Hello,

Our robotics group studies how simple machines find their way among obstacles. We need one small tracked rover that drives by itself, notices walls with an ultrasonic ranger, backs off, turns on the spot and goes on. We need a single rover this year, for our own experiments, and it should be cheap.

It runs indoors on smooth floors and thin rugs, at 0.05 to 0.15 m/s, and needs 8 mm of ground clearance for rug edges. The arena walls are 250 mm high; it must find them from 0.3 m. Its storage bay takes 230 mm in length, 120 mm in width and 160 mm in height, with every wire plugged in. Please stay under 600 g.

It must carry our Arduino Uno R3 controller (68.6 x 53.3 mm, 3.2 mm mounting holes, header rows 48.26 mm apart) and an HC-SR04 ranger (45 x 20 mm board, four pins at 2.54 mm). Students will rewire the ranger between runs without soldering. Our own brackets have M3 holes at 5 mm steps, and we want to bolt them to the chassis.

The motor supply is 6 V. Use only household alkaline batteries to IEC 60086, changed without tools, and give us two hours of running per set. The controller must not reset when the motors start or stall. One switch must stop everything. A track will jam on a rug thread sooner or later, and that must not break the drive.

Our department's model-making workshop will build it. There is no money for production moulds, and one technician does all the fitting by hand.

Regards,
The robotics group

**Design reasoning**

## What the arena asks of the drive

At the 600 g limit the rover weighs 5.9 N. Its hardest normal job is turning on the spot, when the tracks scrub sideways. With friction of 0.8 and 60 mm of track on the floor, the resisting moment is 0.8 x 5.9 x 0.06 / 4 = 0.071 N m. Tracks 89 mm apart must then pull 0.8 N each.

The worst case is a jam: the motor pushes with all it has and the track cannot slip. That load sizes the gears and shafts.

## Short feet, raised ends

A track that lies flat over its full 140 mm turns badly: the same sum gives 1.85 N a side, out of the 2.4 N that friction allows. I therefore put three road wheels 30 mm apart on the floor and raise the idler and the sprocket. Turning then uses a third of the grip, and the raised front, 16.5 mm off the floor, meets a rug edge on a slope.

The road axles lie 14.3 mm above the floor. The rails that carry them are the lowest part of the chassis, at 10.5 mm.

## Two floors instead of one

Cells, gearbox, controller and breadboard in one row need about 58 + 75 + 75 + 35 = 243 mm, which is over the limit before anything sticks out. So there are two levels. The base plate carries the cells and gearbox; a deck 32.4 mm above it carries the controller, breadboard and second battery.

The base plate is 3 mm ABS, 160 x 60 mm, cut by laser with 330 holes of 3.2 mm. They lie at 5 mm pitch, except two that move outward for the front pillars. The free holes take the group's brackets. The deck is a sawn pine board, 165 x 64 x 6.4 mm, on four M3 studs with nylon spacers.

## Slow tracks from a fast motor

Small 6 V motors of the 130 size are cheap but turn at about 11,900 rpm under light load. A 15-tooth sprocket moves the track 102 mm a turn, so the speed band calls for a reduction between about 135 and 405 to 1. A crown stage of 8 to 38 and two spur stages of 10 to 35 give only 58 to 1, or 0.35 m/s. A third spur stage gives 203.7 to 1 and 0.1 m/s.

Motors set crosswise, end to end, need 2 x (25 + 9.5) = 69 mm for cans and shafts alone, plus their tags, and only 71 mm lies between the tracks. They lie lengthwise, side by side, and the crown gear turns the drive through the right angle.

Each sprocket can give 0.09 N m in steady running, from 0.7 mN m at the motor and 63% efficiency. Turning needs 0.8 x 16.2 = 13 mN m. On a free floor the tracks slip at 2.4 N, or 39 mN m, long before the gears are in danger.

In a jam the motor bridge limits the current to 0.67 A, which gives 0.28 N m. On the final gear's 10.5 mm pitch radius that is 27 N on a tooth. The spur teeth are module 0.6 with 25 degree flanks and full-round roots, and the final gear is 5 mm wide. I estimate 32 MPa at its roots against the resin's 45, still to be tested; the spinning rotor's blow in a sudden jam must be added.

## Shafts and bearings

Each output shaft is 3 mm hexagon steel. It runs in a brass bush in the case's centre wall and in a brass eyelet in the shell. A jammed track pulls 0.28 / 0.0162 = 17 N, 19.4 mm outside the eyelet. On the hexagon's 2.8 mm³ that is about 120 MPa of bending, or 150 with the twist, against a yield of about 400 for drawn free-cutting steel. The track's own tension is still to be included. The free wheels turn on 3 mm steel axles, held by pressed-on caps.

## Making one of each

For a single rover, moulds are out. Wheels, sprockets, rails, brackets and the gear case are sintered in PA12, with bearing bores reamed afterwards. The gears, apart from the bought acetal pinions on the motors, are printed in tough resin, because their teeth need finer detail. Shafts, hubs and bushes are turned from bar. The switch plate is sawn aluminium angle, and the battery clip is 0.5 mm spring strip, cut by laser and formed.

A track of separate links would mean 116 links to print and join by hand. Each track is instead one endless casting in two-part rubber, made on a former between two rings. The idler brackets have slotted bolt holes and slide forward to draw it taut.

## Two supplies, one switch

One 6 V pack for everything fails twice: the controller's regulator wants about 7 V, and each motor start pulls the pack down. Four AA cells feed the motors, and a 9 V block feeds the controller. A bridge with bipolar transistors would lose about 2 V of the 6, so the motor shield carries a DRV8833.

The toggle opens the motor supply, and a transistor on the shield then drops the controller's supply too. A 2 A fuse protects the pack, and a 0.3 A resettable fuse for each motor ends a long stall. The shield's bridge, transistor and resettable fuses aren't in the model yet.

## Ranger and wiring

The ranger stands on its own pins in a 170-point breadboard, and four jumpers lead to the shield. Its pins are bent square, so that it stands upright and faces straight ahead. Leaning it back 12 degrees would keep it clear of floor echoes, but would also tilt its beam off the walls it has to find. Motor and pack leads run through a clamp under the deck, clear of the gears, and rise behind it to plugs that each fit only their own socket.

## Assembly and service

The gearbox is built up from its centre part outwards, closed with two shells and bolted to the plate. Axles, wheels and caps follow; then the sprockets, and the tracks are bent over with the idlers slid back. The deck is dressed on the bench and lowered onto its studs.

To change the AA cells, pull off the snap, lift the holder off its hook-and-loop pad by the tab and draw it out through the right track. The 9 V block pulls straight up out of its spring clip.

## Check against the brief

- Size: met in length, about 207 of 230 mm from toggle to rear leads, and in width, 107 of 120 mm. The jumpers' hand-bent loops reach about 145 of 160 mm; measure them.
- Mass: met by estimate, about 520 of 600 g; weigh it.
- Speed: met by calculation on fresh cells, for 0.05 to 0.15 m/s. 0.1 m/s running light, and about 0.07 m/s at the running torque. Work it out for run-down cells.
- Turning on the spot: met by calculation, with about seven times the torque and three times the grip needed.
- Ground clearance: met, 10.5 mm against 8.
- Walls from 0.3 m: to be tested. The ranger stands upright, 84 mm up, so the middle of its 15 degree beam strikes an upright wall squarely. At 0.3 m the beam reaches 300 x tan 7.5° = 39 mm above and below that, from 45 to 123 mm, all of it on the 250 mm wall. Leaned back by 12 degrees, the ranger would leave the square ray outside the beam's nominal half-angle of 7.5 degrees, and the echo might be weak. Before release an echo from an arena wall at 0.3 m must confirm it. The beam meets the floor no nearer than 84 / tan 7.5° = 638 mm, well beyond a wall at 0.3 m, if it keeps to its nominal angle. A beam twice as wide would meet the floor at 84 / tan 15° = 313 mm, so open floor and a thin rug must also be shown to give no false echo.
- Controller, ranger and solderless wiring: met; the posts fit the Uno's holes, and the ranger plugs in.
- Brackets at 5 mm steps: met, though the gearbox and the cell holder leave only some of the holes open from above.
- 6 V motor supply, household batteries, no tools: met by four LR6 cells and a 6LR61, changed by hand.
- Two hours: to be tested. The 9 V block holds 0.55 Ah at 0.1 A, 5.5 hours on paper, but the regulator gives up before it is empty. The AA cells must give 1.1 Ah if the motors draw 0.55 A, their current at the running torque, all the time.
- No resets: to be tested; the separate supplies are there for this.
- One switch: not shown. It stops the motors, but the controller's transistor must be drawn and tested.
- Jammed track: to be tested, with the margin above.
- Cost: not costed; get prices before release. There are no production moulds, and most electrical parts are standard.
- Driving by itself: not shown; the control program must be written and tried.

Some weak spots stay open. Even upright, the ranger can miss objects lower than itself, about 84 mm, and nothing looks backwards; the group must say whether it needs more rangers. The crown mesh has little overlap once all play is taken up. The barbs that hold each sprocket bite on lands only 0.3 mm long. Both must be tried under load. The gear case is open toward the perforated plate, so rug fluff can get in; it needs a floor of thin film, as the final gears clear the plate by only 0.5 mm. The jumper loops can snag and need tying down.

design.py (build123d, millimetres) builds the pieces and their assembly, and ends with product, the parts list, where each made piece names the folder of its shop programs. Its other words: bodies: what moves as one, the first standing still; joins: how the copies of a body hold; joints: a tree, each at 0 in the pose drawn; couples: gears, screws, belts and cables; rolls: how it runs on the floor; cables: drawn only; order: each copy with the way it comes from, and how far; show: about six seconds of the product at work; along: threaded on before the wire is fixed; in_place: wound, tied or threaded where it sits; yearly: how many are made in a year; spec: the ratings, loads, sizes and flows of such a product; drives: what moves each axis. Part 1 of 3:

FILE: design.py
"""Tracked ultrasonic rover. x runs from the plate's front edge to the rear, -y is the robot's left side."""
import math
from collections import namedtuple

from build123d import *


LEFT, RIGHT = SIDES = -1, 1
UP = Align.CENTER, Align.CENTER, Align.MIN
DOWN = Align.CENTER, Align.CENTER, Align.MAX
TAPER = 1  # degrees, on the wheels' rims, collars and caps
LEAD_IN, ROOT_FILLET = 0.3, 0.5

# Screws: ISO 7045 M3, with ISO 4032 nuts on the deck and ISO 10511 lock nuts on the chassis
M3, M3_CLOSE, M3_DRILLED = 3, 3.2, 3.4
HEAD_D, HEAD_H, NUT_AF, NUT_H, LOCK_NUT_H = 5.6, 2.4, 5.5, 2.4, 4

# Base plate
PLATE_L, PLATE_W, PLATE_T, PLATE_CORNER = 160, 60, 3, 3
GRID, COLUMNS, ROWS = 5, 30, 11
PLATE_Z = 21
PLATE_TOP = PLATE_Z + PLATE_T
BOLT_Y = GRID * (ROWS - 1) / 2  # the outermost row of holes
EDGE = PLATE_W / 2 - BOLT_Y

TRACK_Y, TRACK_W = 44.5, 18
LINKS, LINK_PITCH, SPLICES = 58, 6.8, (12, 20, 30, 40)
TRACK_WEB, WEB_W = 1.2, 12
CLEAT_H, CLEAT_W, CLEAT_FOOT, CLEAT_TOP = 1.6, 14, 3, 2.3
PAD_L, PAD_T, PAD_H, PAD_SHIFT, PAD_RIM, PAD_RECESS = 5.6, 1, 1.6, 0.2, 0.6, 0.3  # a thin lip, a fifth of a link beside its cleat
LUG_L, LUG_W, LUG_H, LUG_GAP = 4.2, 1.7, 1.4, 8
WINDOW_L, WINDOW_W = 3, 3.6
SPLICE_L, STUD_T, STUD_W, SEAM = 4.4, 1.6, 8.8, 0.6

# Wheels and axles
AXLE_D, AXLE_L, AXLE_BORE = 3, 100, 3.2
ROAD_R, IDLER_R, SPROCKET_R = 11.5, 16.9, 15.6  # over the treads
ROAD_X = 52.5, 82.5, 112.5
ROAD_Z = ROAD_R + TRACK_WEB + CLEAT_H
IDLER_X, IDLER_Z = 12.5, 36.2
DRIVE_X, DRIVE_Z = 153, 35.5
TREAD_W, WHEEL_W, RIM_STEP, RIM_T, WHEEL_WEB = 7, 11.6, 1.6, 1.2, 1.6
END_PLAY = 0.2
WHEEL_HUB_L = TRACK_Y - PLATE_W / 2 - END_PLAY
BOSS_D, BOSS_BORE, BOSS_H = 10, 7.7, 4.2
WEB_HOLE, IDLER_HOLE_R, SPROCKET_HOLE_R = 3.6, 9, 8.3
SPROCKET_TEETH, TOOTH_H, TOOTH_W, TOOTH_FOOT, TOOTH_TIP = 15, 1.9, 2.8, 2.6, 1
SPROCKET_HUB_D, SPROCKET_HUB_L, SPROCKET_NOSE, SPROCKET_GRIP = 7.4, 12, 7.5, 6
SPROCKET_PRESS, BARB_SEAT = 0.04, 2.8  # the flats carry the torque; the shaft's barbs bite into a round seat behind them
CAP_D, CAP_L, CAP_NOSE_D, CAP_NOSE_L, CAP_BORE = 7.2, 5.2, 4.6, 1.3, 2.9
GROOVE_D, GROOVE_W, GROOVE_AT = 2.6, 1.2, 2.4  # each cap's reamed bore is pressed on, and its nylon springs back into a groove in the axle
CAP_Y = TRACK_Y + WHEEL_WEB / 2 + END_PLAY

# Axle rails and idler brackets
RAIL_X, RAIL_L, RAIL_H, RAIL_W, RAIL_FLANGE, RAIL_WEB = 80, 80, 10.5, 9.5, 2, 2
RAIL_PAD_W, RAIL_PAD_H, RAIL_PAD_TOP = 6.4, 0.6, 1.4
RAIL_BOLT_X = 47.5, 107.5
BRACKET_L, BRACKET_W, BRACKET_FLOOR, BRACKET_RIM, BRACKET_WALL, BRACKET_EYE = 23.4, 9.7, 1.5, 3, 2, 3.6
BRACKET_BOLT_X = IDLER_X - GRID, IDLER_X + GRID
GUSSET_T, TAKE_UP = 1.6, 1.3  # the brackets slide forward in their slots to draw the tracks taut

# Gears: 8 to 38, then three times 10 to 35, 203.7 to 1
ToothForm = namedtuple("ToothForm", "module pressure shift addendum dedendum backlash root_round")  # backlash and the height of the root's arc in mm
PINION_FORM = ToothForm(0.5, 20, 0.3, 0.9, 1.25, 0.07, 0.13)
SMALL_FORM = ToothForm(0.6, 25, 0.15, 0.95, 1.25, 0.08, 0.32)  # the printed spur teeth are stout, and their roots are full rounds, tangent to both flanks
LARGE_FORM = SMALL_FORM._replace(shift=-SMALL_FORM.shift, root_round=0.22)
PINION_TEETH, CROWN_TEETH, SMALL_TEETH, LARGE_TEETH = 8, 38, 10, 35
CENTRES = SMALL_FORM.module * (SMALL_TEETH + LARGE_TEETH) / 2 - 0.1  # set close: under load the play in the bores opens it by 0.25
GEAR_SHAFT_D, SHAFT_SEAT, GEAR_BORE, GEAR_FACE, THRUST_D, THRUST_H = 2.95, 3, 3.15, 2, 6, 0.3
CROWN_R, CROWN_INNER, CROWN_DISC, CROWN_TOOTH, CROWN_L = 10.6, 9.3, 1.9, 1.15, 7.7
STEPPED_L = 8
PINION_L, PINION_HUB_D, PINION_HUB_L, PINION_END, PINION_BORE = 4.5, 5.4, 3, 0.8, 1.96  # 2% of strain on a plain shaft, which bottoms in the closed end
CROWN_Y, CROWN_PLAY = 2.7, 0.05  # the mesh presses the crown gear against the centre wall, so its play lies on the outer side
BACKING_R, BACKING_D = 9, 2  # a stud behind the mesh keeps the crown gear from tipping: with all play taken up the contact ratio is 1.1
FIRST_Y = 6.4
SECOND_Y = CROWN_Y + CROWN_L + END_PLAY
FINAL_Y = FIRST_Y + STEPPED_L + END_PLAY
FINAL_L, FINAL_FLOOR, FINAL_FACE, FINAL_RECESS, FINAL_BOSS = 3.9, 1.8, 5, 16.4, 13.4  # its face is wide, to bear a jammed track
HUB_AF, HUB_L, HUB_BORE, HUB_SCREW_Z, SET_SCREW_L = 10, 5.9, 3.5, 3.8, 4
HUB_Y = FINAL_Y + FINAL_FLOOR
HEX_AF, OUTPUT_L, OUTPUT_Y = 3, 50, 0.5  # 3 mm hexagon shafts, 101 mm from tip to tip
BARBS, BARB_D, BARB_ROOT, BARB_PITCH, BARB_GAP, BARB_LAND = 2, 2.9, 2.5, 2, 0.8, 0.3  # saw teeth turned on the outer end
BARBED_L = BARBS * BARB_PITCH
BUSH_D, BUSH_BORE, BUSH_L = 4.5, SHAFT_SEAT, 2 * (FIRST_Y - END_PLAY)
BUSH_RIM, BUSH_FLANGE, BUSH_STOP = 6.4, 0.8, 1.7  # pressed in from the left up to its flange, it lies centred
EYELET_D, EYELET_BORE, EYELET_L, EYELET_RIM, EYELET_FLANGE = 4.8, 3.55, 2.4, 6.5, 0.3
EYELET_Y = HUB_Y + HUB_L + END_PLAY / 2
PRESS = 0.06  # metal in reamed nylon; besides, the bush is trapped between the gears and each eyelet's flange behind a hub
IDLE_SHAFT_L, IDLE_SEAT_Y = 41, SECOND_Y + STEPPED_L + END_PLAY

# Motors: size 130
MOTOR_D, MOTOR_FLATS, MOTOR_L, MOTOR_CAP, MOTOR_TAB, MOTOR_TAB_R = 20.1, 15.1, 25, 5, 3, 6.6
MOTOR_SHAFT_D, MOTOR_SHAFT_L, MOTOR_BOSS_D, MOTOR_BOSS_H, MOTOR_TAIL_D, MOTOR_TAIL_H = 2, 9.5, 6.1, 1.6, 10, 2
MOTOR_Y, MOTOR_PLAY, MOTOR_END_PLAY = 7.7, 0.1, 0.3

# Gear case, measured from the output shaft
CASE_FRONT, CASE_REAR, CASE_TOP, CASE_FOOT = -30, 14, 13, PLATE_TOP - DRIVE_Z
CASE_HALF, CASE_WALL, CENTRE_WALL, SLEEVE_L, SLEEVE_WALL = 22, 1.4, 1.8, 13, 1.3
TIES = (-26.3, -8.3), (10.8, 9.8)
TIE_BOSS_D, TIE_PILOT, TIE_PAD, TIE_D, TIE_L = 6, 2.2, 1, 2.9, 22
PEGS, PEG_D, PEG_L, PEG_TAPER, PEG_PLAY, PEG_BOSS_D = ((-24, 10.7), (11.7, -8.9)), 2.2, 2, 5, 0.1, 4.2  # two tapered dowels a side line up the shell's bearings
CUP_BORE, CUP_Y = 12.4, EYELET_Y + EYELET_FLANGE  # room for the hub and its screw
RIB_X, RIB_Y, RIB_W, RIB_H = (-29.2, -17.5), -4.6, 0.8, 0.8
ARM_W, HOOK_L, HOOK_H, SLOT_W = 7, 1.5, 2.4, 9
EAR_X, EAR_T, EAR_FRONT, EAR_REAR, EAR_CORNER, LIP_T, LIP_H = 142.5, 2.5, 10.5, 5.5, 1.4, 1.5, 5.5
MOTOR_X = DRIVE_X + CASE_FRONT

# Switch plate, a length of 1 x 1/8 inch angle, and its miniature toggle switch
ANGLE_LEG, ANGLE_T, ANGLE_L, ANGLE_X = 25.4, 3.2, 40, -1.4
ANGLE_BOLTS = (17.5, -10), (17.5, 10)
SWITCH_Y, SWITCH_Z, SWITCH_HOLE = -7.5, 42.5, 6.2
SWITCH_D, SWITCH_PITCH, SWITCH_BUSH, SWITCH_PIVOT = 6, 0.75, 9, 6.9  # M6 x 0.75 bush
SWITCH_L, SWITCH_W, SWITCH_H, SWITCH_FRAME = 13.2, 7.9, 9.7, 0.2
LEVER_L, LEVER_TIP, LEVER_TILT = 11, 2.8, 12.5
LUG_PITCH, LUG_REACH, LUG_ROOM = 4.7, 4.2, 4.4
KEYWAY_W, KEYWAY_DEPTH, TAB_R, TAB_HOLE, TAB_L = 0.9, 0.6, 5, 2, 1.4  # the washer keys the bush to the plate
SWITCH_WASHER_D, SWITCH_WASHER_T, LOCK_WASHER_D, LOCK_WASHER_T, SWITCH_NUT_AF, SWITCH_NUT_H = 12, 0.6, 10.2, 0.5, 8, 2
SWITCH_X = ANGLE_X + ANGLE_T

DECK_X, DECK_L, DECK_W, DECK_T = 2.5, 165, 64, 6.4
SPACER_D, SPACER_L, POST_L, STUD_L, STUD_END = 6, 30, 10, 58, 1
FRONT_PILLAR, REAR_PILLAR = (27.5, 27), (92.5, BOLT_Y)  # the front nuts stand free beside the breadboard
PILLARS = [(x, side * y) for x, y in (FRONT_PILLAR, REAR_PILLAR) for side in SIDES]
DECK_Z = PLATE_TOP + SPACER_L + NUT_H
DECK_TOP = DECK_Z + DECK_T
TAPE_T, TAPE_W, TAPE_HEM = 0.3, 19, 3.5
CLAMP_X, CLAMP_Y, CLAMP_L, CLAMP_BASE, CLAMP_ARM, LEAD_PITCH = 146, 9, 12, 2, 1.2, 2  # holds the leads off the gears

# Four AA cells in an open holder
CELL_D, CELL_L, CELL_BAY, CELL_PITCH, CELLS = 14.3, 50.3, 14.6, 15, 4  # LR6 to IEC 60086
HOLDER_X, HOLDER_L, HOLDER_W, HOLDER_H, HOLDER_WALL, HOLDER_NOTCH = 60, 58, 62, 15, 1.2, 16
CONTACT_T, HOLDER_STUDS_X = 0.4, 12  # its snap studs are on the right wall
VELCRO_L, VELCRO_T = 20, 2.5  # 4 cm2, which part at 16 N, or at 8 N on the pull tab
PULL_X, PULL_W, PULL_T, PULL_STUCK, PULL_FREE = -22, 12, 0.2, 19, 21
FUSE_D, FUSE_L, FUSE_Z = 4.5, 16.5, 33  # sleeved, and tied behind the right rear pillar
FUSE_X = REAR_PILLAR[0] + (SPACER_D + FUSE_D) / 2
STRAP_Z, STRAP_W, STRAP_T, STRAP_HEAD = 46.5, 2.5, 1, 4.4
TIED_LEAD = REAR_PILLAR[0] + 3.1, REAR_PILLAR[1] + 1.9
HOLDER_Z = PLATE_TOP + VELCRO_T
CELL_Z = HOLDER_WALL + CELL_D / 2
CELL_ROWS = [((k - (CELLS - 1) / 2) * CELL_PITCH, 1 if k % 2 == 0 else -1) for k in range(CELLS)]  # y, and the way that plus points

# 9 V battery (6LR61), on its edge across the far end of its clip
BLOCK_W, BLOCK_D, BLOCK_L, BLOCK_CORNER = 26.5, 17.5, 46.2, 2.2
SNAP_L, SNAP_W, SNAP_H, SNAP_STUD_D, SNAP_STUD_H, SNAP_PITCH = 26, 13, 5.5, 5.8, 2.3, 12.7
BLOCK_X, BLOCK_Y, BLOCK_RISE, BLOCK_TILT = 45, 19.5, 6.5, 11  # its lower front edge
WRAP_L, LAP_DEPTH = 13, 8  # of the tape, round its foot and down its sides
CLIP_X, CLIP_T, CLIP_BEND = 69, 0.5, 2
CLIP_THROAT, CLIP_CURL, CLIP_FLARE, CLIP_LIP, LEAF_LEAN = 22, 4, 55, 0.8, 2  # the leaves stand the battery's 17.5 apart at this height; radius and angle of the lips
CLIP_ENDS = -16.5, -13.5  # of the front and the rear leaf
JAW_W, JAW_BITE, JAW_FREE, JAW_ROOT = 12, 0.15, 8, 26  # the third leaf is bent further than it sits, and grips any 6LR61 to IEC 60086, 15.5 to 17.5 thick
JAWS_Y = [BLOCK_Y + side * (BLOCK_D / 2 - JAW_BITE) for side in SIDES]
CLIP_BOLTS = (CLIP_X, -8), (CLIP_X, 5)
# The side tape hangs in four bays between creases. Rows of Bezier poles, from its upper edge to the deck: x at the top and at the foot, then (y, height)
DRAPE = [(59.5, 58.9, (-16.6, 19), (-16.6, 14), (-16.6, 9), (-16.6, 4), (-16.6, 0)),
         (66, 68, (-16, 19), (-17, 13), (-19.5, 9), (-17.5, 2), (-20, 0)),
         (72, 76, (-15, 16.5), (-10.5, 10), (-21, 10), (-21.5, 2), (-25, 0)),
         (78.6, 85, (-13.7, 14.3), (-13.7, 7), (-17.5, 4), (-26, 6), (-29.4, 0)),
         (83, 92, (-15.6, 14.2), (-19.5, 12), (-26, 11), (-29, 4), (-31.4, 0)),
         (88, 98, (-17.6, 14), (-25, 14.8), (-33.2, 14.2), (-29, 2), (-31.6, 0)),
         (92.5, 108, (-19.6, 13.7), (-23, 9), (-26, 6), (-29, 3.5), (-31.6, 0)),
         (97, 110, (-19, 8), (-22, 6), (-25.5, 4), (-28.5, 1), (-31.6, 0)),
         (104, 112, (-18, 5), (-21.5, 4.5), (-25, 3), (-28.5, 0.5), (-31.6, 0)),
         (112, 115, (-17, 3.5), (-21, 4.5), (-24.5, 3), (-28.5, 0.5), (-31.6, 0)),
         (124, 125, (-15.5, 1), (-20, 8), (-24, 13), (-28, 1), (-31.6, 0)),
         (133, 134, (-14, 0), (-19, 2), (-23.5, 4), (-27.5, 0), (-31.6, 0)),
         (146, 143, (-13, 0), (-18, 0), (-22.5, 0), (-27, 0), (-31.6, 0))]
DRAPE_START = 11  # its height beside the battery

# Controller and shield: the Arduino Uno R3 outline, holes and headers, measured from the corner by the power jack
PITCH, PIN, PIN_HOLE, PCB_T = 2.54, 0.64, 1, 1.6
UNO_L, UNO_W, UNO_REAR = 68.58, 53.34, 170
UNO_POSTS = (66.04, 35.56), (66.04, 7.62), (13.97, 2.54)
UNO_FREE_HOLE = 15.24, 50.8
HEADERS = [(27.94, 2.54, 8), (50.8, 2.54, 6), (45.72, 50.8, 8), (18.8, 50.8, 10)]  # first pin and number of pins
HEADER_PINS = [(x + k * PITCH, y) for x, y, count in HEADERS for k in range(count)]
SOCKET_H, SOCKET_W, SOCKET_DEPTH, STACK_GAP, STACK_PIN = 8.5, 2.5, 6.5, 7.2, 12.5
UNO_Z = DECK_TOP + POST_L
SHIELD_Z = UNO_Z + PCB_T + SOCKET_H + STACK_GAP
SHIELD_TOP = SHIELD_Z + PCB_T
SHIELD_CORNER = 1.5
PORT_Y, PORT_H, PORT_HOLE = 39.4, 11.5, 1.2
PORTS = [(62.6, 3), (53.9, 3), (45.2, 3), (36.5, 3), (26.5, 4), (15.2, 4)]  # middle and pins of the accessory plugs
# Side-entry sockets with keyed plugs, at the board's edges: JST XH for motors and pack, JST PH for the 9 V block
Series = namedtuple("Series", "pitch pin hole length mouth margin height depth grip")
XH, PH = Series(2.5, 0.64, 1, 11.5, 9.2, 2.45, 6.1, 5.5, 2.3), Series(2, 0.5, 0.75, 7.6, 6.25, 1.95, 4.8, 4.9, 2)
Connector = namedtuple("Connector", "series poles place")  # its place is on the board, between its pins, with x toward the mouth
MOTOR_PORT = Connector(XH, 4, Pos(XH.mouth, 10.5) * Rot(0, 0, 180))
SUPPLY_PORT = Connector(XH, 2, Pos(XH.mouth, 23) * Rot(0, 0, 180))
LOGIC_PORT = Connector(PH, 2, Pos(UNO_L - PH.mouth, 16.7))
CONNECTORS = MOTOR_PORT, SUPPLY_PORT, LOGIC_PORT
SHROUD_WALL, NOSE_PLAY, RIB_GRIP, PIN_TAIL = 0.6, 0.1, 0.02, 3.4
LEADS = MOTOR_PORT.poles + SUPPLY_PORT.poles

# Breadboard (170 points) and HC-SR04 ranger
BREAD_L, BREAD_W, BREAD_H, BREAD_FOAM, BREAD_COLUMNS, BREAD_ROWS, BREAD_DEPTH = 35, 46, 9, 1, 17, 5, 6.5
BREAD_X, SENSOR_Y = 20.5, PITCH / 2  # its four pins stand half a pitch off the middle column
BREAD_TOP, BREAD_STRIP = DECK_TOP + BREAD_FOAM + BREAD_H, (12, 1.4, 7)
SENSOR_W, SENSOR_H, SENSOR_HOLES, SENSOR_KNEE, SENSOR_PIN_BACK = 45, 20, (40, 16), 3, 8
SENSOR_LEAN, SENSOR_TURN = 0, 0  # its pins are bent square, so that it stands upright and its beam strikes a wall ahead squarely
CAN_D, CAN_L, CAN_PITCH, CAN_MOUTH, MESH_DEPTH = 16, 12, 26, 12.8, 0.8
SENSOR_PINS, SENSOR_PIN_Y = [(k - 1.5) * PITCH for k in range(4)], -8.2
SENSOR_ROW = BREAD_X + 1.5 * PITCH
PLUG_D, PLUG_L, PLUG_PIN, PLUG_NECK, PLUG_LEAN = 3, 10.5, 5.5, 1.4, 32
JUMPER_D, LEAD_D = 1.4, 1.3


def slope(height, degrees=TAPER):
    return height * math.tan(math.radians(degrees))


def polar(radius, angle):
    return radius * math.cos(angle), radius * math.sin(angle)


def block(x0, x1, y0, y1, z0, z1, mode=Mode.ADD):
    """A box between two corners, in the part that is being built."""
    with Locations(((x0 + x1) / 2, (y0 + y1) / 2, (z0 + z1) / 2)):
        Box(abs(x1 - x0), abs(y1 - y0), abs(z1 - z0), mode=mode)


def outline(points, plane=Plane.XY):
    with BuildSketch(plane) as sketch:
        with BuildLine():
            Polyline(*points, close=True)
        make_face()
    return sketch.sketch


def turned(points, mode=Mode.ADD):
    """Revolves the section (radius, z) about z."""
    revolve(outline(points, Plane.XZ), Axis.Z, mode=mode)


def hexagon(across_flats, z=0):
    with BuildSketch(Plane.XY.offset(z)) as sketch:
        RegularPolygon(across_flats / 2, 6, major_radius=False)
    return sketch.sketch


def boss(at, diameter, z0, z1):
    with Locations((*at, (z0 + z1) / 2)):
        Cylinder(diameter / 2, abs(z1 - z0))


# ---------------------------------------------------------------- chassis

def plate_holes():
    """A grid of holes, column by column, of which the two for the front pillars lie further out"""
    moved = {(FRONT_PILLAR[0] - PLATE_L / 2, side * BOLT_Y): (FRONT_PILLAR[0] - PLATE_L / 2, side * FRONT_PILLAR[1]) for side in SIDES}
    grid = [((i - (COLUMNS - 1) / 2) * GRID, (j - (ROWS - 1) / 2) * GRID) for i in range(COLUMNS) for j in range(ROWS)]
    return [moved.get(hole, hole) for hole in grid]


def make_base_plate():
    with BuildPart() as plate:
        with BuildSketch():
            RectangleRounded(PLATE_L, PLATE_W, PLATE_CORNER)
        extrude(amount=PLATE_T)
        with Locations((0, 0, PLATE_T)), Locations(*plate_holes()):
            Hole(M3_CLOSE / 2, PLATE_T)
    return plate.part


def make_axle_rail():
    """Origin on the line of its bolt holes, under the plate; -y is outward."""
    inner, web = RAIL_W - EDGE, RAIL_WEB - EDGE
    holes = round(RAIL_L / GRID)
    with BuildPart() as rail:
        section = [(-EDGE, 0), (inner, 0), (inner, -RAIL_FLANGE), (web, -RAIL_FLANGE), (web, -RAIL_H), (-EDGE, -RAIL_H)]
        extrude(outline(section, Plane.YZ), RAIL_L / 2, both=True)
        with BuildSketch(Plane.XZ.offset(EDGE)):  # the face is sunk round a row of pads
            Rectangle(RAIL_L, RAIL_H, align=(Align.CENTER, Align.MAX))
            with Locations((0, -RAIL_PAD_TOP)), GridLocations(2 * GRID, 0, holes // 2, 1):
                Rectangle(RAIL_PAD_W, RAIL_H, align=(Align.CENTER, Align.MAX), mode=Mode.SUBTRACT)
        extrude(amount=-RAIL_PAD_H, mode=Mode.SUBTRACT)
        with BuildSketch(Plane.XZ.offset(EDGE)):  # axle holes
            with Locations((0, ROAD_Z - PLATE_Z)), GridLocations(GRID, 0, holes, 1):
                Circle(AXLE_BORE / 2)
        extrude(amount=-RAIL_WEB - 1, mode=Mode.SUBTRACT)
        with GridLocations(GRID, 0, holes, 1):  # bolt holes
            Cylinder(M3_CLOSE / 2, RAIL_FLANGE, align=DOWN, mode=Mode.SUBTRACT)
    return rail.part


def bracket_window():
    top = IDLER_Z - PLATE_TOP - BRACKET_EYE
    return [(-7.5, BRACKET_RIM + 1), (7.5, BRACKET_RIM + 1), (2.8, top), (-2.8, top)]


def make_idler_bracket():
    """Origin on the plate, between its two bolts; -y is outward."""
    eye, half = IDLER_Z - PLATE_TOP, BRACKET_L / 2
    flank = math.atan2(BRACKET_RIM - eye, half) + math.acos(BRACKET_EYE / math.hypot(half, eye - BRACKET_RIM))
    x, z = polar(BRACKET_EYE, flank)
    wall, top = BRACKET_WALL - EDGE, eye + BRACKET_EYE
    under_axle, toe = eye - AXLE_BORE / 2 - 0.4, BRACKET_W - EDGE - 0.6
    with BuildPart() as bracket:
        with BuildSketch(Plane.XZ.offset(EDGE)):  # the upright
            with BuildLine():
                Polyline((x, eye + z), (half, BRACKET_RIM), (-half, BRACKET_RIM), (-x, eye + z))
                ThreePointArc((-x, eye + z), (0, top), (x, eye + z))
            make_face()
            with Locations((0, eye)):
                Circle(AXLE_BORE / 2, mode=Mode.SUBTRACT)
            Polygon(*bracket_window(), align=None, mode=Mode.SUBTRACT)
        extrude(amount=-BRACKET_WALL)
        block(-half, half, -EDGE, BRACKET_W - EDGE, 0, BRACKET_RIM)  # the tray
        block(1.2 - half, half - 1.2, wall, BRACKET_W - EDGE - 1.2, BRACKET_FLOOR, BRACKET_RIM, Mode.SUBTRACT)
        gusset = [(-EDGE, 0), (toe, 0), (toe, BRACKET_RIM), (wall, under_axle), (-EDGE, under_axle)]  # takes a knock on the idler from the side
        extrude(outline(gusset, Plane.YZ), GUSSET_T / 2, both=True)
        with BuildSketch():
            with GridLocations(2 * GRID, 0, 2, 1):
                SlotCenterToCenter(2 * TAKE_UP, M3_CLOSE)
        extrude(amount=BRACKET_FLOOR, mode=Mode.SUBTRACT)
    return bracket.part


def make_switch_plate():
    """Origin at the middle of the angle's heel."""
    with BuildPart() as angle:
        section = [(0, 0), (ANGLE_LEG, 0), (ANGLE_LEG, ANGLE_T), (ANGLE_T, ANGLE_T), (ANGLE_T, ANGLE_LEG), (0, ANGLE_LEG)]
        extrude(outline(section, Plane.XZ), ANGLE_L / 2, both=True)
        with Locations(Plane.YZ.offset(ANGLE_T)), Locations((SWITCH_Y, SWITCH_Z - PLATE_TOP)):
            Hole(SWITCH_HOLE / 2, ANGLE_T)
        with Locations(Plane.YZ), Locations((SWITCH_Y, SWITCH_Z - PLATE_TOP - TAB_R)):  # for the washer's tab
            Cylinder(TAB_HOLE / 2, ANGLE_T, align=UP, mode=Mode.SUBTRACT)
        with Locations(*[(x - ANGLE_X, y, ANGLE_T) for x, y in ANGLE_BOLTS]):
            Hole(M3_DRILLED / 2, ANGLE_T)
    return angle.part


def on_deck(x, y):
    """A point of the controller's own drawing, in the robot's frame."""
    return UNO_REAR - x, UNO_W / 2 - y


def deck_holes():
    screws = [*PILLARS, *CLIP_BOLTS, *(on_deck(*post) for post in UNO_POSTS)]
    return [(x - DECK_X, y, M3_DRILLED) for x, y in screws]


def make_deck():
    with BuildPart() as deck:
        Box(DECK_L, DECK_W, DECK_T, align=(Align.MIN, Align.CENTER, Align.MIN))
        for x, y, diameter in deck_holes():
            with Locations((x, y, DECK_T)):
                Hole(diameter / 2, DECK_T)
    return deck.part


def leaf_path():
    """The middle of the sheet along one of the clip's leaves, as (outward, up) from its inner face at the throat: the arcs of its heel and of its curl, and its tip."""
    lean, flare = math.radians(LEAF_LEAN), math.radians(CLIP_FLARE)
    heel, curl = CLIP_BEND + CLIP_T / 2, CLIP_CURL + CLIP_T / 2
    eye = Vector(CLIP_T + CLIP_CURL, CLIP_THROAT)
    knee = [eye + Vector(polar(curl, math.pi - angle)) for angle in (-lean, flare / 2, flare)]
    rise = CLIP_T + CLIP_BEND + heel * math.sin(lean)
    foot = Vector(knee[0].X + (knee[0].Y - rise) * math.tan(lean), rise)
    bend = [foot - Vector(polar(heel, lean)) + Vector(polar(heel, angle)) for angle in (-math.pi / 2, -math.pi / 4, lean)]
    return bend, knee, knee[-1] + Vector(polar(CLIP_LIP, math.pi / 2 - flare))


def leaf_section(plane, floor):
    """A leaf with so much of the floor."""
    bend, knee, tip = leaf_path()
    with BuildSketch(plane) as leaf:
        with BuildLine():
            Line((-floor, CLIP_T / 2), bend[0])
            ThreePointArc(*bend)
            Line(bend[-1], knee[0])
            ThreePointArc(*knee)
            Line(knee[-1], tip)
        trace(line_width=CLIP_T)
    return leaf.sketch


def notch_height(side):
    """Where the battery rests on the front (-1) or the rear (1) leaf."""
    foot = leaf_path()[0][-1]
    under = lambda x: BLOCK_RISE + slope(x - BLOCK_X, BLOCK_TILT)
    return under(CLIP_X + side * (BLOCK_D / 2 + foot.X - slope(under(CLIP_X + side * BLOCK_D / 2) - foot.Y, LEAF_LEAN)) - CLIP_T / 2)


def make_battery_clip():
    """A channel of spring strip with curled lips. The battery lies across its notched far end, where a third leaf presses it against the other two"""
    half, (near, far) = BLOCK_D / 2, JAWS_Y
    floor = half + leaf_path()[0][0].X
    ends = [(-2 * half, CLIP_ENDS[0]), (-floor, CLIP_ENDS[0]), (floor, CLIP_ENDS[1]), (2 * half, CLIP_ENDS[1]), (2 * half, JAW_ROOT), (-2 * half, JAW_ROOT)]
    with BuildPart() as clip:
        for side in SIDES:
            extrude(leaf_section(Plane((side * half, 0, 0), x_dir=(side, 0, 0), z_dir=(0, -side, 0)), half), JAW_ROOT, both=True)
            block(0, 2 * side * half, near, JAW_ROOT, notch_height(side), 2 * CLIP_THROAT, Mode.SUBTRACT)
        extrude(outline(ends), 2 * CLIP_THROAT, mode=Mode.INTERSECT)
        extrude(leaf_section(Plane((0, far, 0), x_dir=(0, 1, 0), z_dir=(1, 0, 0)), far - JAW_ROOT), JAW_W / 2, both=True)
        with Locations(*[(0, y, CLIP_T) for _, y in CLIP_BOLTS]):
            Hole(M3_DRILLED / 2, CLIP_T)
    return clip.part


# ---------------------------------------------------------------- running gear

def round_bar(diameter, length):
    with BuildPart() as bar:
        Cylinder(diameter / 2, length)
        chamfer(bar.edges().filter_by(GeomType.CIRCLE), LEAD_IN)
    return bar.part


def groove(z, width, diameter):
    turned([(diameter / 2, z - width / 2), (diameter, z - width / 2), (diameter, z + width / 2), (diameter / 2, z + width / 2)], Mode.SUBTRACT)


def make_axle():
    bar = round_bar(AXLE_D, AXLE_L)
    with BuildPart() as axle:
        add(bar)
        for end in SIDES:
            groove(end * (AXLE_L / 2 - GROOVE_AT), GROOVE_W, GROOVE_D)
    return axle.part


def rim_section(tread):
    """Web, rim and raised tread of a wheel: the track's lugs run on both sides of the tread."""
    rim, edge, step = tread - RIM_STEP, WHEEL_W / 2, TREAD_W / 2
    half = [(tread - slope(step), step - LEAD_IN), (tread - LEAD_IN, step), (rim + slope(edge - step), step), (rim, edge - LEAD_IN), (rim - LEAD_IN, edge),
            (rim - RIM_T, edge), (rim - RIM_T - slope(edge), WHEEL_WEB / 2), (0, WHEEL_WEB / 2)]
    return [(r, -z) for r, z in reversed(half)] + [(tread, 0)] + half


def web_corners(wheel, beyond):
    """The round inside corners on both faces of a wheel's web, outside that radius."""
    circles = wheel.edges().filter_by(GeomType.CIRCLE)
    return circles.filter_by(lambda edge: abs(abs(edge.arc_center.Z) - WHEEL_WEB / 2) < 0.01 and edge.radius > beyond)


def free_wheel(tread, hole_circle=None):
    """Origin in the track's middle plane; +z is outward."""
    web, bore = WHEEL_WEB / 2, AXLE_BORE / 2
    with BuildPart() as wheel:
        turned(rim_section(tread))
        turned([(0, -web), (4, -web), (3.3, -WHEEL_HUB_L), (0, -WHEEL_HUB_L)])  # the hub, which spaces it from the chassis
        turned([(BOSS_BORE / 2, web), (BOSS_D / 2 + slope(BOSS_H), web), (BOSS_D / 2, BOSS_H), (BOSS_BORE / 2 + slope(BOSS_H), BOSS_H)])  # collar round the cap
        fillet(web_corners(wheel, BOSS_BORE / 2 + 0.1), ROOT_FILLET)
        turned([(0, web), (bore, web), (bore, 0.5 - WHEEL_HUB_L), (bore + 0.5, -WHEEL_HUB_L), (0, -WHEEL_HUB_L)], Mode.SUBTRACT)
        if hole_circle:
            with PolarLocations(hole_circle, 3, start_angle=60):
                Cylinder(WEB_HOLE / 2, WHEEL_WEB, mode=Mode.SUBTRACT)
    return wheel.part


def make_road_wheel():
    return free_wheel(ROAD_R)


def make_idler():
    return free_wheel(IDLER_R, IDLER_HOLE_R)


def make_sprocket():
    hub, web, seat = SPROCKET_HUB_D / 2, WHEEL_WEB / 2, OUTPUT_Y + OUTPUT_L - TRACK_Y
    root, tip, grip = SPROCKET_R - 0.3, SPROCKET_R + TOOTH_H, seat - BARBED_L
    with BuildPart() as sprocket:
        turned(rim_section(SPROCKET_R))
        turned([(0, -SPROCKET_HUB_L), (hub - slope(SPROCKET_HUB_L), -SPROCKET_HUB_L), (hub, 0), (hub - slope(SPROCKET_NOSE), SPROCKET_NOSE), (0, SPROCKET_NOSE)])
        fillet(sprocket.edges().group_by(Axis.Z)[-1], 0.8)
        fillet(web_corners(sprocket, 0), ROOT_FILLET)
        with BuildSketch():  # teeth
            with PolarLocations(0, SPROCKET_TEETH):
                Polygon((root, -TOOTH_FOOT / 2), (tip, -TOOTH_TIP / 2), (tip, TOOTH_TIP / 2), (root, TOOTH_FOOT / 2), align=None)
        extrude(amount=TOOTH_W / 2, both=True)
        with BuildSketch(Plane.XY.offset(web)):  # spokes, and a bead round each hole
            with PolarLocations((hub + SPROCKET_R - RIM_STEP - RIM_T) / 2, 3):
                Rectangle(SPROCKET_R - RIM_STEP - hub, RIM_T)
            with PolarLocations(SPROCKET_HOLE_R, 3, start_angle=60):
                Circle(WEB_HOLE / 2 + 1)
        extrude(amount=1.5)
        with PolarLocations(SPROCKET_HOLE_R, 3, start_angle=60):
            Cylinder(WEB_HOLE / 2, WHEEL_W, mode=Mode.SUBTRACT)
        with Locations((0, 0, seat)):  # the shaft's tip bottoms in the seat of its barbs
            Cylinder(BARB_SEAT / 2, BARBED_L, align=DOWN, mode=Mode.SUBTRACT)
        extrude(hexagon(HEX_AF - SPROCKET_PRESS, grip), -SPROCKET_GRIP, mode=Mode.SUBTRACT)  # pressed on the 3 mm hexagon
        loft([hexagon(HEX_AF, grip - SPROCKET_GRIP), hexagon(HEX_AF + 0.3, -SPROCKET_HUB_L)], ruled=True, mode=Mode.SUBTRACT)  # the tapered way in
        with Locations((0, 0, -SPROCKET_HUB_L)):
            Cone(2.1, 1.4, 0.7, align=UP, mode=Mode.SUBTRACT)
    return sprocket.part


def make_wheel_cap():
    bore, seat, end = CAP_BORE / 2, AXLE_L / 2 - CAP_Y, CAP_L + CAP_NOSE_L
    with BuildPart() as cap:
        turned([(bore + LEAD_IN, 0), (CAP_D / 2, 0), (CAP_D / 2 - slope(CAP_L), CAP_L - 0.5), (CAP_D / 2 - 0.6, CAP_L), (CAP_NOSE_D / 2, CAP_L),
                (CAP_NOSE_D / 2 - 0.2, end), (1.2, end), (1.1, seat), (bore, seat), (bore, LEAD_IN)])
    return cap.part


def track_arcs():
    """For each wheel that bends the track: its centre, its radius and the angles between which the track lies on it."""
    wheels = [(DRIVE_X, DRIVE_Z, SPROCKET_R), (IDLER_X, IDLER_Z, IDLER_R), (ROAD_X[0], ROAD_Z, ROAD_R), (ROAD_X[-1], ROAD_Z, ROAD_R)]
    leaves = [math.atan2(z1 - z0, x1 - x0) - math.acos((r0 - r1) / math.hypot(x1 - x0, z1 - z0)) for (x0, z0, r0), (x1, z1, r1) in zip(wheels, wheels[1:] + wheels[:1])]
    return [(Vector(x, z), r, leaves[k - 1], leaves[k - 1] + (leaves[k] - leaves[k - 1]) % math.tau) for k, (x, z, r) in enumerate(wheels)]


def track_edges(height):
    """Arcs and straights of the loop at that height above the treads, from the sprocket over the top."""
    arcs = [[centre + Vector(polar(r + height, a)) for a in (a0, (a0 + a1) / 2, a1)] for centre, r, a0, a1 in track_arcs()]
    return [edge for arc, after in zip(arcs, arcs[1:] + arcs[:1]) for edge in (Edge.make_three_point_arc(*arc), Edge.make_line(arc[-1], after[0]))]


def track_places(links):
    """Places on the loop's inside, so many links from the cleat above the sprocket's rearmost tooth: x along the track, y outward."""
    edges = track_edges(TRACK_WEB / 2)
    length, start = sum(edge.length for edge in edges), -track_arcs()[0][2] % math.tau * (SPROCKET_R + TRACK_WEB / 2)
    places = []
    for link in links:
        run, k = (start + (link + 0.5) * length / LINKS) % length, 0
        while run > edges[k].length:
            run, k = run - edges[k].length, k + 1
        point, way = edges[k] @ (run / edges[k].length), edges[k] % (run / edges[k].length)
        places.append(Location(point, math.degrees(math.atan2(-way.Y, -way.X))) * Pos(0, -TRACK_WEB / 2))
    return places


def track_link(splice=False):
    """A cleat between two thin edge pads, each with a guide lug beside the tread. A pad's rim runs round a curved recess, and round a small pocket at the cleat's end."""
    half, edge, inner, under, top = PAD_L / 2, TRACK_W / 2, LUG_GAP / 2, PAD_H - PAD_T, TRACK_WEB + CLEAT_H
    middle, (foot, crown) = PAD_SHIFT * LINK_PITCH, (SPLICE_L, SPLICE_L) if splice else (CLEAT_FOOT, CLEAT_TOP)
    flank = middle - foot / 2
    with BuildPart() as link:
        block(-half, half, under, PAD_H, inner, edge)
        block(-LUG_L / 2, LUG_L / 2, -LUG_H, under, inner, inner + LUG_W)
        with BuildSketch(Plane.XZ.offset(-PAD_H)):
            with BuildLine():
                rim = Polyline((flank, CLEAT_W / 2), (flank, edge - PAD_RIM), (PAD_RIM - half, edge - PAD_RIM), (PAD_RIM - half, inner + PAD_RIM))
                TangentArc(rim @ 0, rim @ 1, tangent=(0, -1))
            make_face()
            with Locations(((flank + half) / 2, (CLEAT_W / 2 + edge) / 2)):
                Rectangle(half - flank - 2 * PAD_RIM, edge - CLEAT_W / 2 - 2 * PAD_RIM)
        extrude(amount=PAD_RECESS, mode=Mode.SUBTRACT)
        extrude(outline([(middle - foot / 2, under), (middle + foot / 2, under), (middle + crown / 2, top), (middle - crown / 2, top)]), CLEAT_W / 2)
        if splice:  # a seam runs round the stud
            block(middle - STUD_T / 2 - SEAM, middle + STUD_T / 2 + SEAM, top - SEAM, top, 0, STUD_W / 2 + SEAM, Mode.SUBTRACT)
            block(middle - STUD_T / 2, middle + STUD_T / 2, top - SEAM, top, 0, STUD_W / 2)
        mirror(about=Plane.XY)
    return link.part


def make_track():
    """x and y are the robot's x and z."""
    web, plain, splice = Face(Wire(track_edges(TRACK_WEB)), [Wire(track_edges(0))]), track_link(), track_link(splice=True)
    with BuildPart() as track:
        extrude(web, WEB_W / 2, both=True)
        with Locations(*track_places([k + 0.5 for k in range(LINKS)])):  # windows for the sprocket's teeth
            Box(WINDOW_L, 4 * TRACK_WEB, WINDOW_W, mode=Mode.SUBTRACT)
        add([place * (splice if k in SPLICES else plain) for k, place in enumerate(track_places([k + PAD_SHIFT for k in range(LINKS)]))])
    return track.part


# ---------------------------------------------------------------- gearbox

def base_radius(teeth, form):
    return form.module * teeth / 2 * math.cos(math.radians(form.pressure))


def half_tooth(teeth, form, radius):
    """Half the angle that an involute tooth takes at that radius."""
    involute = lambda angle: math.tan(angle) - angle
    pressure, base = math.radians(form.pressure), base_radius(teeth, form)
    at_pitch = (math.pi / 2 + 2 * form.shift * math.tan(pressure) - form.backlash / form.module) / teeth
    return at_pitch + involute(pressure) - involute(math.acos(base / max(radius, base)))


def gear_sketch(teeth, form, z, gap_first=False):
    """An involute gear with rounded roots, and with a tooth, or a gap, on +x."""
    pitch = form.module * teeth / 2
    root, tip = pitch - form.module * (form.dedendum - form.shift), pitch + form.module * (form.addendum + form.shift)
    foot = root + form.root_round
    start = max(foot, base_radius(teeth, form))  # of the involute; below the base circle the flank is radial
    radii, step = (start, (2 * start + tip) / 3, tip), math.tau / teeth
    flank = lambda middle, way, radius: polar(radius, middle + way * half_tooth(teeth, form, radius))
    with BuildSketch(Plane.XY.offset(z)) as gear:
        with BuildLine():
            for k in range(teeth):
                middle = (k + 0.5 * gap_first) * step
                for way in (-1, 1):
                    if foot < start:
                        Line(flank(middle, way, foot), flank(middle, way, start))
                    ThreePointArc(*(flank(middle, way, r) for r in radii))
                Line(flank(middle, -1, tip), flank(middle, 1, tip))
                ThreePointArc(flank(middle, 1, foot), polar(root, middle + step / 2), flank(middle + step, -1, foot))
        make_face()
    return gear.sketch


def gear_bore(diameter, length):
    r = diameter / 2
    turned([(0, 0), (r, 0), (r, length - 0.2), (r + 0.2, length), (0, length)], Mode.SUBTRACT)


def make_motor_pinion():
    """Origin where the shaft's end bottoms. A plain hub, toward the motor, takes the press."""
    bore, mouth = PINION_BORE / 2, -PINION_L - PINION_HUB_L
    with BuildPart() as pinion:
        extrude(gear_sketch(PINION_TEETH, PINION_FORM, -PINION_L, gap_first=True), PINION_L + PINION_END)
        with Locations((0, 0, mouth)):
            Cylinder(PINION_HUB_D / 2, PINION_HUB_L, align=UP)
        turned([(0, 0), (bore, 0), (bore, mouth + LEAD_IN), (bore + LEAD_IN, mouth), (0, mouth)], Mode.SUBTRACT)
    return pinion.part


def crown_tooth_section(radius):
    """At each radius a crown tooth is the rack that rolls on the pinion there."""
    rolling = radius * PINION_TEETH / CROWN_TEETH
    flank = math.tan(math.acos(base_radius(PINION_TEETH, PINION_FORM) / rolling))
    width = rolling * (math.pi / PINION_TEETH - half_tooth(PINION_TEETH, PINION_FORM, rolling)) - PINION_FORM.backlash
    pitch_z, root = MOTOR_Y - CROWN_Y - rolling, THRUST_H + CROWN_DISC
    foot, tip = width + (pitch_z - root) * flank, width + (pitch_z - root - CROWN_TOOTH) * flank
    return outline([(-foot, root), (foot, root), (tip, root + CROWN_TOOTH), (-tip, root + CROWN_TOOTH)], Plane.YZ.offset(radius))


def make_crown_gear():
    root = THRUST_H + CROWN_DISC
    with BuildPart() as tooth:
        loft([crown_tooth_section(radius) for radius in (CROWN_INNER, CROWN_R - 0.1)], ruled=True)
    with BuildPart() as crown:
        turned([(0, 0), (THRUST_D / 2, 0), (THRUST_D / 2, THRUST_H), (CROWN_R - 0.5, THRUST_H), (CROWN_R, THRUST_H + 0.5), (CROWN_R, root), (0, root)])
        with PolarLocations(0, CROWN_TEETH):
            add(tooth.part)
        extrude(gear_sketch(SMALL_TEETH, SMALL_FORM, root, gap_first=True), CROWN_L - root)
        gear_bore(GEAR_BORE, CROWN_L)
    return crown.part


def make_stepped_gear():
    with BuildPart() as gear:
        Cylinder(THRUST_D / 2, THRUST_H, align=UP)
        extrude(gear_sketch(LARGE_TEETH, LARGE_FORM, THRUST_H), GEAR_FACE)
        extrude(gear_sketch(SMALL_TEETH, SMALL_FORM, THRUST_H + GEAR_FACE, gap_first=True), STEPPED_L - THRUST_H - GEAR_FACE)
        gear_bore(GEAR_BORE, STEPPED_L)
    return gear.part


def make_final_gear():
    """Its rim overhangs the end of the first stepped gear."""
    with BuildPart() as gear:
        extrude(gear_sketch(LARGE_TEETH, LARGE_FORM, FINAL_L - FINAL_FACE), FINAL_FACE)
        web, rim, boss = FINAL_L - FINAL_FLOOR, FINAL_RECESS / 2, FINAL_BOSS / 2
        turned([(0, FINAL_L - FINAL_FACE), (rim, FINAL_L - FINAL_FACE), (rim - slope(FINAL_FACE), web), (boss + slope(web), web), (boss, THRUST_H), (0, THRUST_H)], Mode.SUBTRACT)
        Cylinder(THRUST_D / 2, THRUST_H, align=UP)
        extrude(hexagon(HUB_AF + 0.1, FINAL_FLOOR), FINAL_L, mode=Mode.SUBTRACT)  # the hub's seat
        gear_bore(EYELET_BORE, FINAL_FLOOR)
    return gear.part


def make_gear_hub():
    with BuildPart() as hub:
        extrude(hexagon(HUB_AF), HUB_L)
        Cylinder(HUB_BORE / 2, HUB_L, align=UP, mode=Mode.SUBTRACT)
        with Locations(Location((0, 0, HUB_SCREW_Z), (-90, 0, 0))):
            Cylinder(M3 / 2, HUB_AF, align=UP, mode=Mode.SUBTRACT)  # M3 for the set screw
    return hub.part


def make_output_shaft():
    """The final gear's face is set flush with the journal's shoulder, against the first stepped gear, and so places the hub."""
    journal, r, neck = FINAL_Y - OUTPUT_Y, GEAR_SHAFT_D / 2, OUTPUT_L - BARBED_L
    barbs = [(d / 2, neck + k * BARB_PITCH + z) for k in range(BARBS) for d, z in ((BARB_ROOT, BARB_GAP), (BARB_D, BARB_GAP), (BARB_D, BARB_GAP + BARB_LAND), (BARB_ROOT, BARB_PITCH))]
    with BuildPart() as shaft:
        extrude(hexagon(HEX_AF), OUTPUT_L)
        turned([(0, 0), (r - LEAD_IN, 0), (r, LEAD_IN), (r, journal), (2, journal), (2, neck + BARB_ROOT / 2 - 2), (BARB_ROOT / 2, neck), *barbs, (0, OUTPUT_L)], Mode.INTERSECT)
    return shaft.part


def make_idle_shaft():
    return round_bar(GEAR_SHAFT_D, IDLE_SHAFT_L)


def make_centre_bush():
    with BuildPart() as bush:
        Cylinder(BUSH_D / 2, BUSH_L)
        chamfer(bush.edges().filter_by(GeomType.CIRCLE), LEAD_IN)
        with Locations((0, 0, BUSH_STOP)):
            Cylinder(BUSH_RIM / 2, BUSH_FLANGE, align=UP)
        Hole(BUSH_BORE / 2)
    return bush.part

def make_eyelet():
    r, rim, end = EYELET_D / 2, EYELET_RIM / 2, EYELET_FLANGE + EYELET_L
    with BuildPart() as eyelet:
        turned([(EYELET_BORE / 2, 0), (rim, 0), (rim, EYELET_FLANGE), (r, EYELET_FLANGE), (r, end - 0.2), (r - 0.2, end), (EYELET_BORE / 2, end)])
    return eyelet.part


def chamber_sketch(z, inset, foot):
    """The gear chamber seen from the side, with a round upper rear corner."""
    with BuildSketch(Plane.XY.offset(z)) as sketch:
        Polygon((CASE_FRONT + inset, foot), (CASE_REAR - inset, foot), (CASE_REAR - inset, CASE_TOP - inset), (CASE_FRONT + inset, CASE_TOP - inset), align=None)
        fillet(sketch.vertices().group_by(Axis.Y)[-1].sort_by(Axis.X)[-1], 3.2 - inset)
    return sketch.sketch


def motor_sketch(plane, more=0):
    with BuildSketch(plane) as sketch:
        Circle(MOTOR_D / 2 + more)
        Rectangle(MOTOR_D + 4, MOTOR_FLATS + 2 * more, mode=Mode.INTERSECT)
    return sketch.sketch


def motor_plane():
    """The left motor's front face in the gear case."""
    return Plane((CASE_FRONT, 0, MOTOR_Y), x_dir=(0, 1, 0), z_dir=(1, 0, 0))


def motor_seat():
    """The room for the can, and the hole that centres its boss."""
    with BuildPart() as seat:
        extrude(motor_sketch(motor_plane(), MOTOR_PLAY), -MOTOR_L)
        with Locations(motor_plane()):
            Cylinder(MOTOR_BOSS_D / 2 + MOTOR_PLAY, 2 * CASE_WALL + 1)
    return seat.part


def dowels(diameter, length, mode=Mode.ADD):
    with Locations(*[(*peg, MOTOR_Y) for peg in PEGS]):
        Cone(diameter / 2, diameter / 2 - slope(length, PEG_TAPER), length, align=UP, mode=mode)


def make_case_centre():
    """Origin on the output shaft in the robot's middle plane; y is up, z runs along the shafts. It is parted from the shells through the motors' axes."""
    sleeve, seat = MOTOR_D / 2 + MOTOR_PLAY + SLEEVE_WALL, motor_seat()
    with BuildPart() as case:
        extrude(chamber_sketch(0, 0, CASE_FOOT), MOTOR_Y)
        bay = [(CASE_FRONT - SLEEVE_L, -sleeve), (CASE_FRONT + 1, -sleeve), (CASE_FRONT + 1, sleeve), (CASE_FRONT - SLEEVE_L, sleeve)]
        extrude(outline(bay), MOTOR_Y)
        extrude(chamber_sketch(MOTOR_Y, CASE_WALL, CASE_FOOT - 1), CENTRE_WALL / 2 - MOTOR_Y, mode=Mode.SUBTRACT)
        add(seat, mode=Mode.SUBTRACT)
        with BuildSketch(Plane.XY.offset(MOTOR_Y)):  # hollow between two cradles
            with Locations((CASE_FRONT - SLEEVE_L / 2, 0)):
                Rectangle(SLEEVE_L - 2 * CASE_WALL, MOTOR_D - 0.2)
        extrude(amount=-MOTOR_Y, mode=Mode.SUBTRACT)
        block(CASE_FRONT - SLEEVE_L - 1, CASE_FRONT, -6.8, 6.8, 0, 1, Mode.SUBTRACT)  # the cans stand flat to flat
        for tie in TIES:
            boss(tie, TIE_BOSS_D, 0, MOTOR_Y)
        boss((-CENTRES, 0), THRUST_D, 0, CROWN_Y - CROWN_PLAY)
        boss((-CENTRES - BACKING_R, 0), BACKING_D, 0, CROWN_Y + THRUST_H - CROWN_PLAY)
        boss((0, 0), BUSH_D + 2.4, 0, BUSH_STOP + BUSH_FLANGE)
        for peg in PEGS:
            boss(peg, PEG_BOSS_D, 0, MOTOR_Y)
        dowels(PEG_D, PEG_L)
        chamfer(case.edges().group_by(Axis.Z)[-1], LEAD_IN)
        with Locations(*TIES):
            Cylinder(TIE_PILOT / 2, MOTOR_Y, align=UP, mode=Mode.SUBTRACT)
        with Locations((-CENTRES, 0)):
            Cylinder(SHAFT_SEAT / 2, MOTOR_Y, align=UP, mode=Mode.SUBTRACT)
        Cylinder((BUSH_D - PRESS) / 2, MOTOR_Y, align=UP, mode=Mode.SUBTRACT)
        mirror(about=Plane.XY)
        top, bore = BUSH_STOP + 2 * BUSH_FLANGE, (BUSH_D - PRESS) / 2  # the left boss is shorter by the bush's flange, and has a lead-in
        turned([(0, BUSH_STOP - LEAD_IN), (bore, BUSH_STOP - LEAD_IN), (bore + LEAD_IN, BUSH_STOP), (BUSH_D, BUSH_STOP), (BUSH_D, top), (0, top)], Mode.SUBTRACT)
    return case.part


def slot_sketch():
    """The greasing slot in a shell's roof."""
    return outline([(-CENTRES - 6, CASE_TOP - 3), (5, CASE_TOP - 3), (5, CASE_TOP + 1), (-CENTRES - 6, CASE_TOP + 1)], Plane.XY.offset(MOTOR_Y))


def ear_sketch(y):
    ear, root, tip = EAR_X - DRIVE_X, CASE_HALF - CASE_WALL, PLATE_W / 2 + END_PLAY + LIP_T
    with BuildSketch(Plane.XZ.offset(-y)) as sketch:
        Polygon((ear - EAR_FRONT, root), (ear + EAR_REAR, root), (ear + EAR_REAR - 1, tip), (ear - EAR_FRONT + 1, tip), align=None)
        fillet(sketch.vertices().group_by(Axis.Y)[-1], EAR_CORNER)
    return sketch.sketch


def ear_hole(y):
    with BuildSketch(Plane.XZ.offset(-y)) as sketch:
        with Locations((EAR_X - DRIVE_X, BOLT_Y)):
            Circle(M3_CLOSE / 2)
    return sketch.sketch


def make_case_left():
    inside, can = CASE_HALF - CASE_WALL, MOTOR_Y + MOTOR_FLATS / 2 + MOTOR_PLAY
    edge, hook, arm = PLATE_W / 2 + END_PLAY, CASE_FRONT - MOTOR_L - MOTOR_END_PLAY, can + SLEEVE_WALL - 0.1
    seat, top, lip = motor_seat(), CASE_FOOT + EAR_T, CASE_FOOT - LIP_H
    with BuildPart() as ear_blank:  # the ear, with a lip over the plate's edge
        extrude(ear_sketch(top + 1), EAR_T + LIP_H + 1, dir=(0, -1, 0))
        section = [(CASE_FOOT, inside), (top, inside), (top, edge + LIP_T), (lip, edge + LIP_T), (lip, edge), (CASE_FOOT, edge)]
        extrude(outline(section, Plane.YZ), -CASE_FRONT, both=True, mode=Mode.INTERSECT)
    with BuildPart() as shell:
        extrude(chamber_sketch(0, 0, CASE_FOOT), CASE_HALF)
        extrude(motor_sketch(motor_plane(), MOTOR_PLAY + SLEEVE_WALL - 0.1), -SLEEVE_L)
        split(bisect_by=Plane.XY.offset(MOTOR_Y), keep=Keep.TOP)
        extrude(chamber_sketch(MOTOR_Y, CASE_WALL, CASE_FOOT - 1), inside - MOTOR_Y, mode=Mode.SUBTRACT)
        add(seat, mode=Mode.SUBTRACT)
        root = CASE_FRONT - SLEEVE_L + 1  # of the arm that hooks behind the motor's end cap
        section = [(root, can), (root, arm), (hook - HOOK_L + LEAD_IN, arm), (hook - HOOK_L, can - HOOK_H), (hook, can - HOOK_H), (hook, can)]
        extrude(outline(section, Plane.XZ), ARM_W / 2, both=True)
        extrude(slot_sketch(), SLOT_W, mode=Mode.SUBTRACT)
        for tie in TIES:
            boss(tie, TIE_BOSS_D, inside, MOTOR_Y)
            boss(tie, HEAD_D, inside, CASE_HALF + TIE_PAD)
        boss((-CENTRES, 0), THRUST_D, inside, IDLE_SEAT_Y)
        for peg in PEGS:
            boss(peg, PEG_BOSS_D, inside, MOTOR_Y)
        dowels(PEG_D + PEG_PLAY, PEG_L + 0.4, Mode.SUBTRACT)
        boss((0, 0), CUP_BORE + 2 * CASE_WALL, inside, CUP_Y + CASE_WALL)
        boss((0, 0), EYELET_D + 2, CUP_Y, CUP_Y + EYELET_L)
        with Locations((0, 0, inside)):
            Cylinder(CUP_BORE / 2, CUP_Y - inside, align=UP, mode=Mode.SUBTRACT)
        for x in RIB_X:  # ribs frame the front screw
            block(x - RIB_W / 2, x + RIB_W / 2, CASE_FOOT + 1, CASE_TOP - 1, CASE_HALF, CASE_HALF + RIB_H)
        block(*RIB_X, RIB_Y - RIB_W / 2, RIB_Y + RIB_W / 2, CASE_HALF, CASE_HALF + RIB_H)
        add(ear_blank.part)
        extrude(ear_hole(CASE_FOOT), EAR_T + 0.1, dir=(0, 1, 0), mode=Mode.SUBTRACT)
        for tie in TIES:
            with Locations((*tie, MOTOR_Y)):
                Cylinder(M3_CLOSE / 2, CASE_HALF + TIE_PAD - MOTOR_Y, align=UP, mode=Mode.SUBTRACT)
        with Locations((-CENTRES, 0)):
            Cylinder(SHAFT_SEAT / 2, IDLE_SHAFT_L / 2 + END_PLAY, align=UP, mode=Mode.SUBTRACT)
        Cylinder((EYELET_D - PRESS) / 2, 2 * CASE_HALF, align=UP, mode=Mode.SUBTRACT)
    return shell.part


def make_case_right():
    left = make_case_left()
    with BuildPart() as shell:
        add(mirror(left, about=Plane.XY, mode=Mode.PRIVATE))
    return shell.part


# ---------------------------------------------------------------- motor shield

def port_pins(middle, count):
    return [(middle + (k - (count - 1) / 2) * PITCH, PORT_Y) for k in range(count)]


def pole_places(port):
    return [port.place * Pos(0, (k - (port.poles - 1) / 2) * port.series.pitch) for k in range(port.poles)]


def pole_pins(port):
    return [(place.position.X, place.position.Y) for place in pole_places(port)]


def make_motor_shield():
    with BuildPart() as board:
        with BuildSketch():
            RectangleRounded(UNO_L, UNO_W, SHIELD_CORNER, align=(Align.MIN, Align.MIN))
            for pins, hole in ((HEADER_PINS, PIN_HOLE), *((pole_pins(port), port.series.hole) for port in CONNECTORS), ([pin for port in PORTS for pin in port_pins(*port)], PORT_HOLE)):
                with Locations(*pins):
                    Circle(hole / 2, mode=Mode.SUBTRACT)
        extrude(amount=PCB_T)
    return board.part


# ---------------------------------------------------------------- bought: screws and spacers

def pan_screw(diameter, length):
    with BuildPart() as screw:
        Cylinder(HEAD_D / 2, HEAD_H, align=UP)
        fillet(screw.edges().group_by(Axis.Z)[-1], 1.3)
        Cylinder(diameter / 2, length, align=DOWN)
        chamfer(screw.edges().group_by(Axis.Z)[0], 0.35)
        with Locations((0, 0, HEAD_H)):  # cross recess
            Box(3, 0.7, 1.5, align=DOWN, mode=Mode.SUBTRACT)
            Box(0.7, 3, 1.5, align=DOWN, mode=Mode.SUBTRACT)
    return screw.part


def hex_nut(bore, across_flats, height):
    flat = across_flats / 2
    with BuildPart() as nut:
        extrude(hexagon(across_flats), height)
        turned([(bore / 2, 0), (flat - 0.05, 0), (flat + 0.75, 0.45), (flat + 0.75, height - 0.45), (flat - 0.05, height), (bore / 2, height)], Mode.INTERSECT)
    return nut.part


def make_lock_nut():
    body = hex_nut(M3, NUT_AF, NUT_H)
    with BuildPart() as nut:
        add(body)
        turned([(M3 / 2, NUT_H), (2.6, NUT_H), (2.6, LOCK_NUT_H - 0.4), (2.2, LOCK_NUT_H), (M3 / 2, LOCK_NUT_H)])
    return nut.part


def make_stud():
    with BuildPart() as stud:
        Cylinder(M3 / 2, STUD_L, align=DOWN)
        chamfer(stud.edges().filter_by(GeomType.CIRCLE), 0.35)
    return stud.part


def make_set_screw():
    with BuildPart() as screw:
        Cylinder(M3 / 2, SET_SCREW_L, align=DOWN)
        chamfer(screw.edges().group_by(Axis.Z)[0], 0.5)
        extrude(hexagon(1.5), -1.2, mode=Mode.SUBTRACT)
    return screw.part


def sleeve(diameter, bore, length):
    with BuildPart() as tube:
        Cylinder(diameter / 2, length, align=UP)
        Cylinder(bore / 2, length, align=UP, mode=Mode.SUBTRACT)
    return tube.part


# ---------------------------------------------------------------- bought: motors

def make_motor_can():
    """Origin on the front face; the shaft points to +z."""
    with BuildPart() as can:
        extrude(motor_sketch(Plane.XY), MOTOR_CAP - MOTOR_L)
        fillet(can.faces().sort_by(Axis.Z)[-1].edges(), 0.9)
        Cylinder(MOTOR_BOSS_D / 2, MOTOR_BOSS_H, align=UP)
        Cylinder(MOTOR_SHAFT_D / 2 + 0.02, 2 * MOTOR_BOSS_H + 2, mode=Mode.SUBTRACT)
    return can.part


def make_motor_end_cap():
    with BuildPart() as cap:
        extrude(motor_sketch(Plane.XY.offset(MOTOR_CAP - MOTOR_L), -0.1), -MOTOR_CAP)
        with Locations((0, 0, -MOTOR_L)):
            Cylinder(MOTOR_TAIL_D / 2, MOTOR_TAIL_H, align=DOWN)
    return cap.part


def make_motor_tags():
    with BuildPart() as tags:
        with Locations((-MOTOR_TAB_R, 0, -MOTOR_L), (MOTOR_TAB_R, 0, -MOTOR_L)):
            Box(0.4, 2, MOTOR_TAB, align=DOWN)
    return tags.part


def make_motor_shaft():
    with BuildPart() as shaft:
        with Locations((0, 0, MOTOR_SHAFT_L)):
            Cylinder(MOTOR_SHAFT_D / 2, MOTOR_SHAFT_L + MOTOR_BOSS_H + 0.9, align=DOWN)
        chamfer(shaft.edges().group_by(Axis.Z)[-1], 0.2)
    return shaft.part
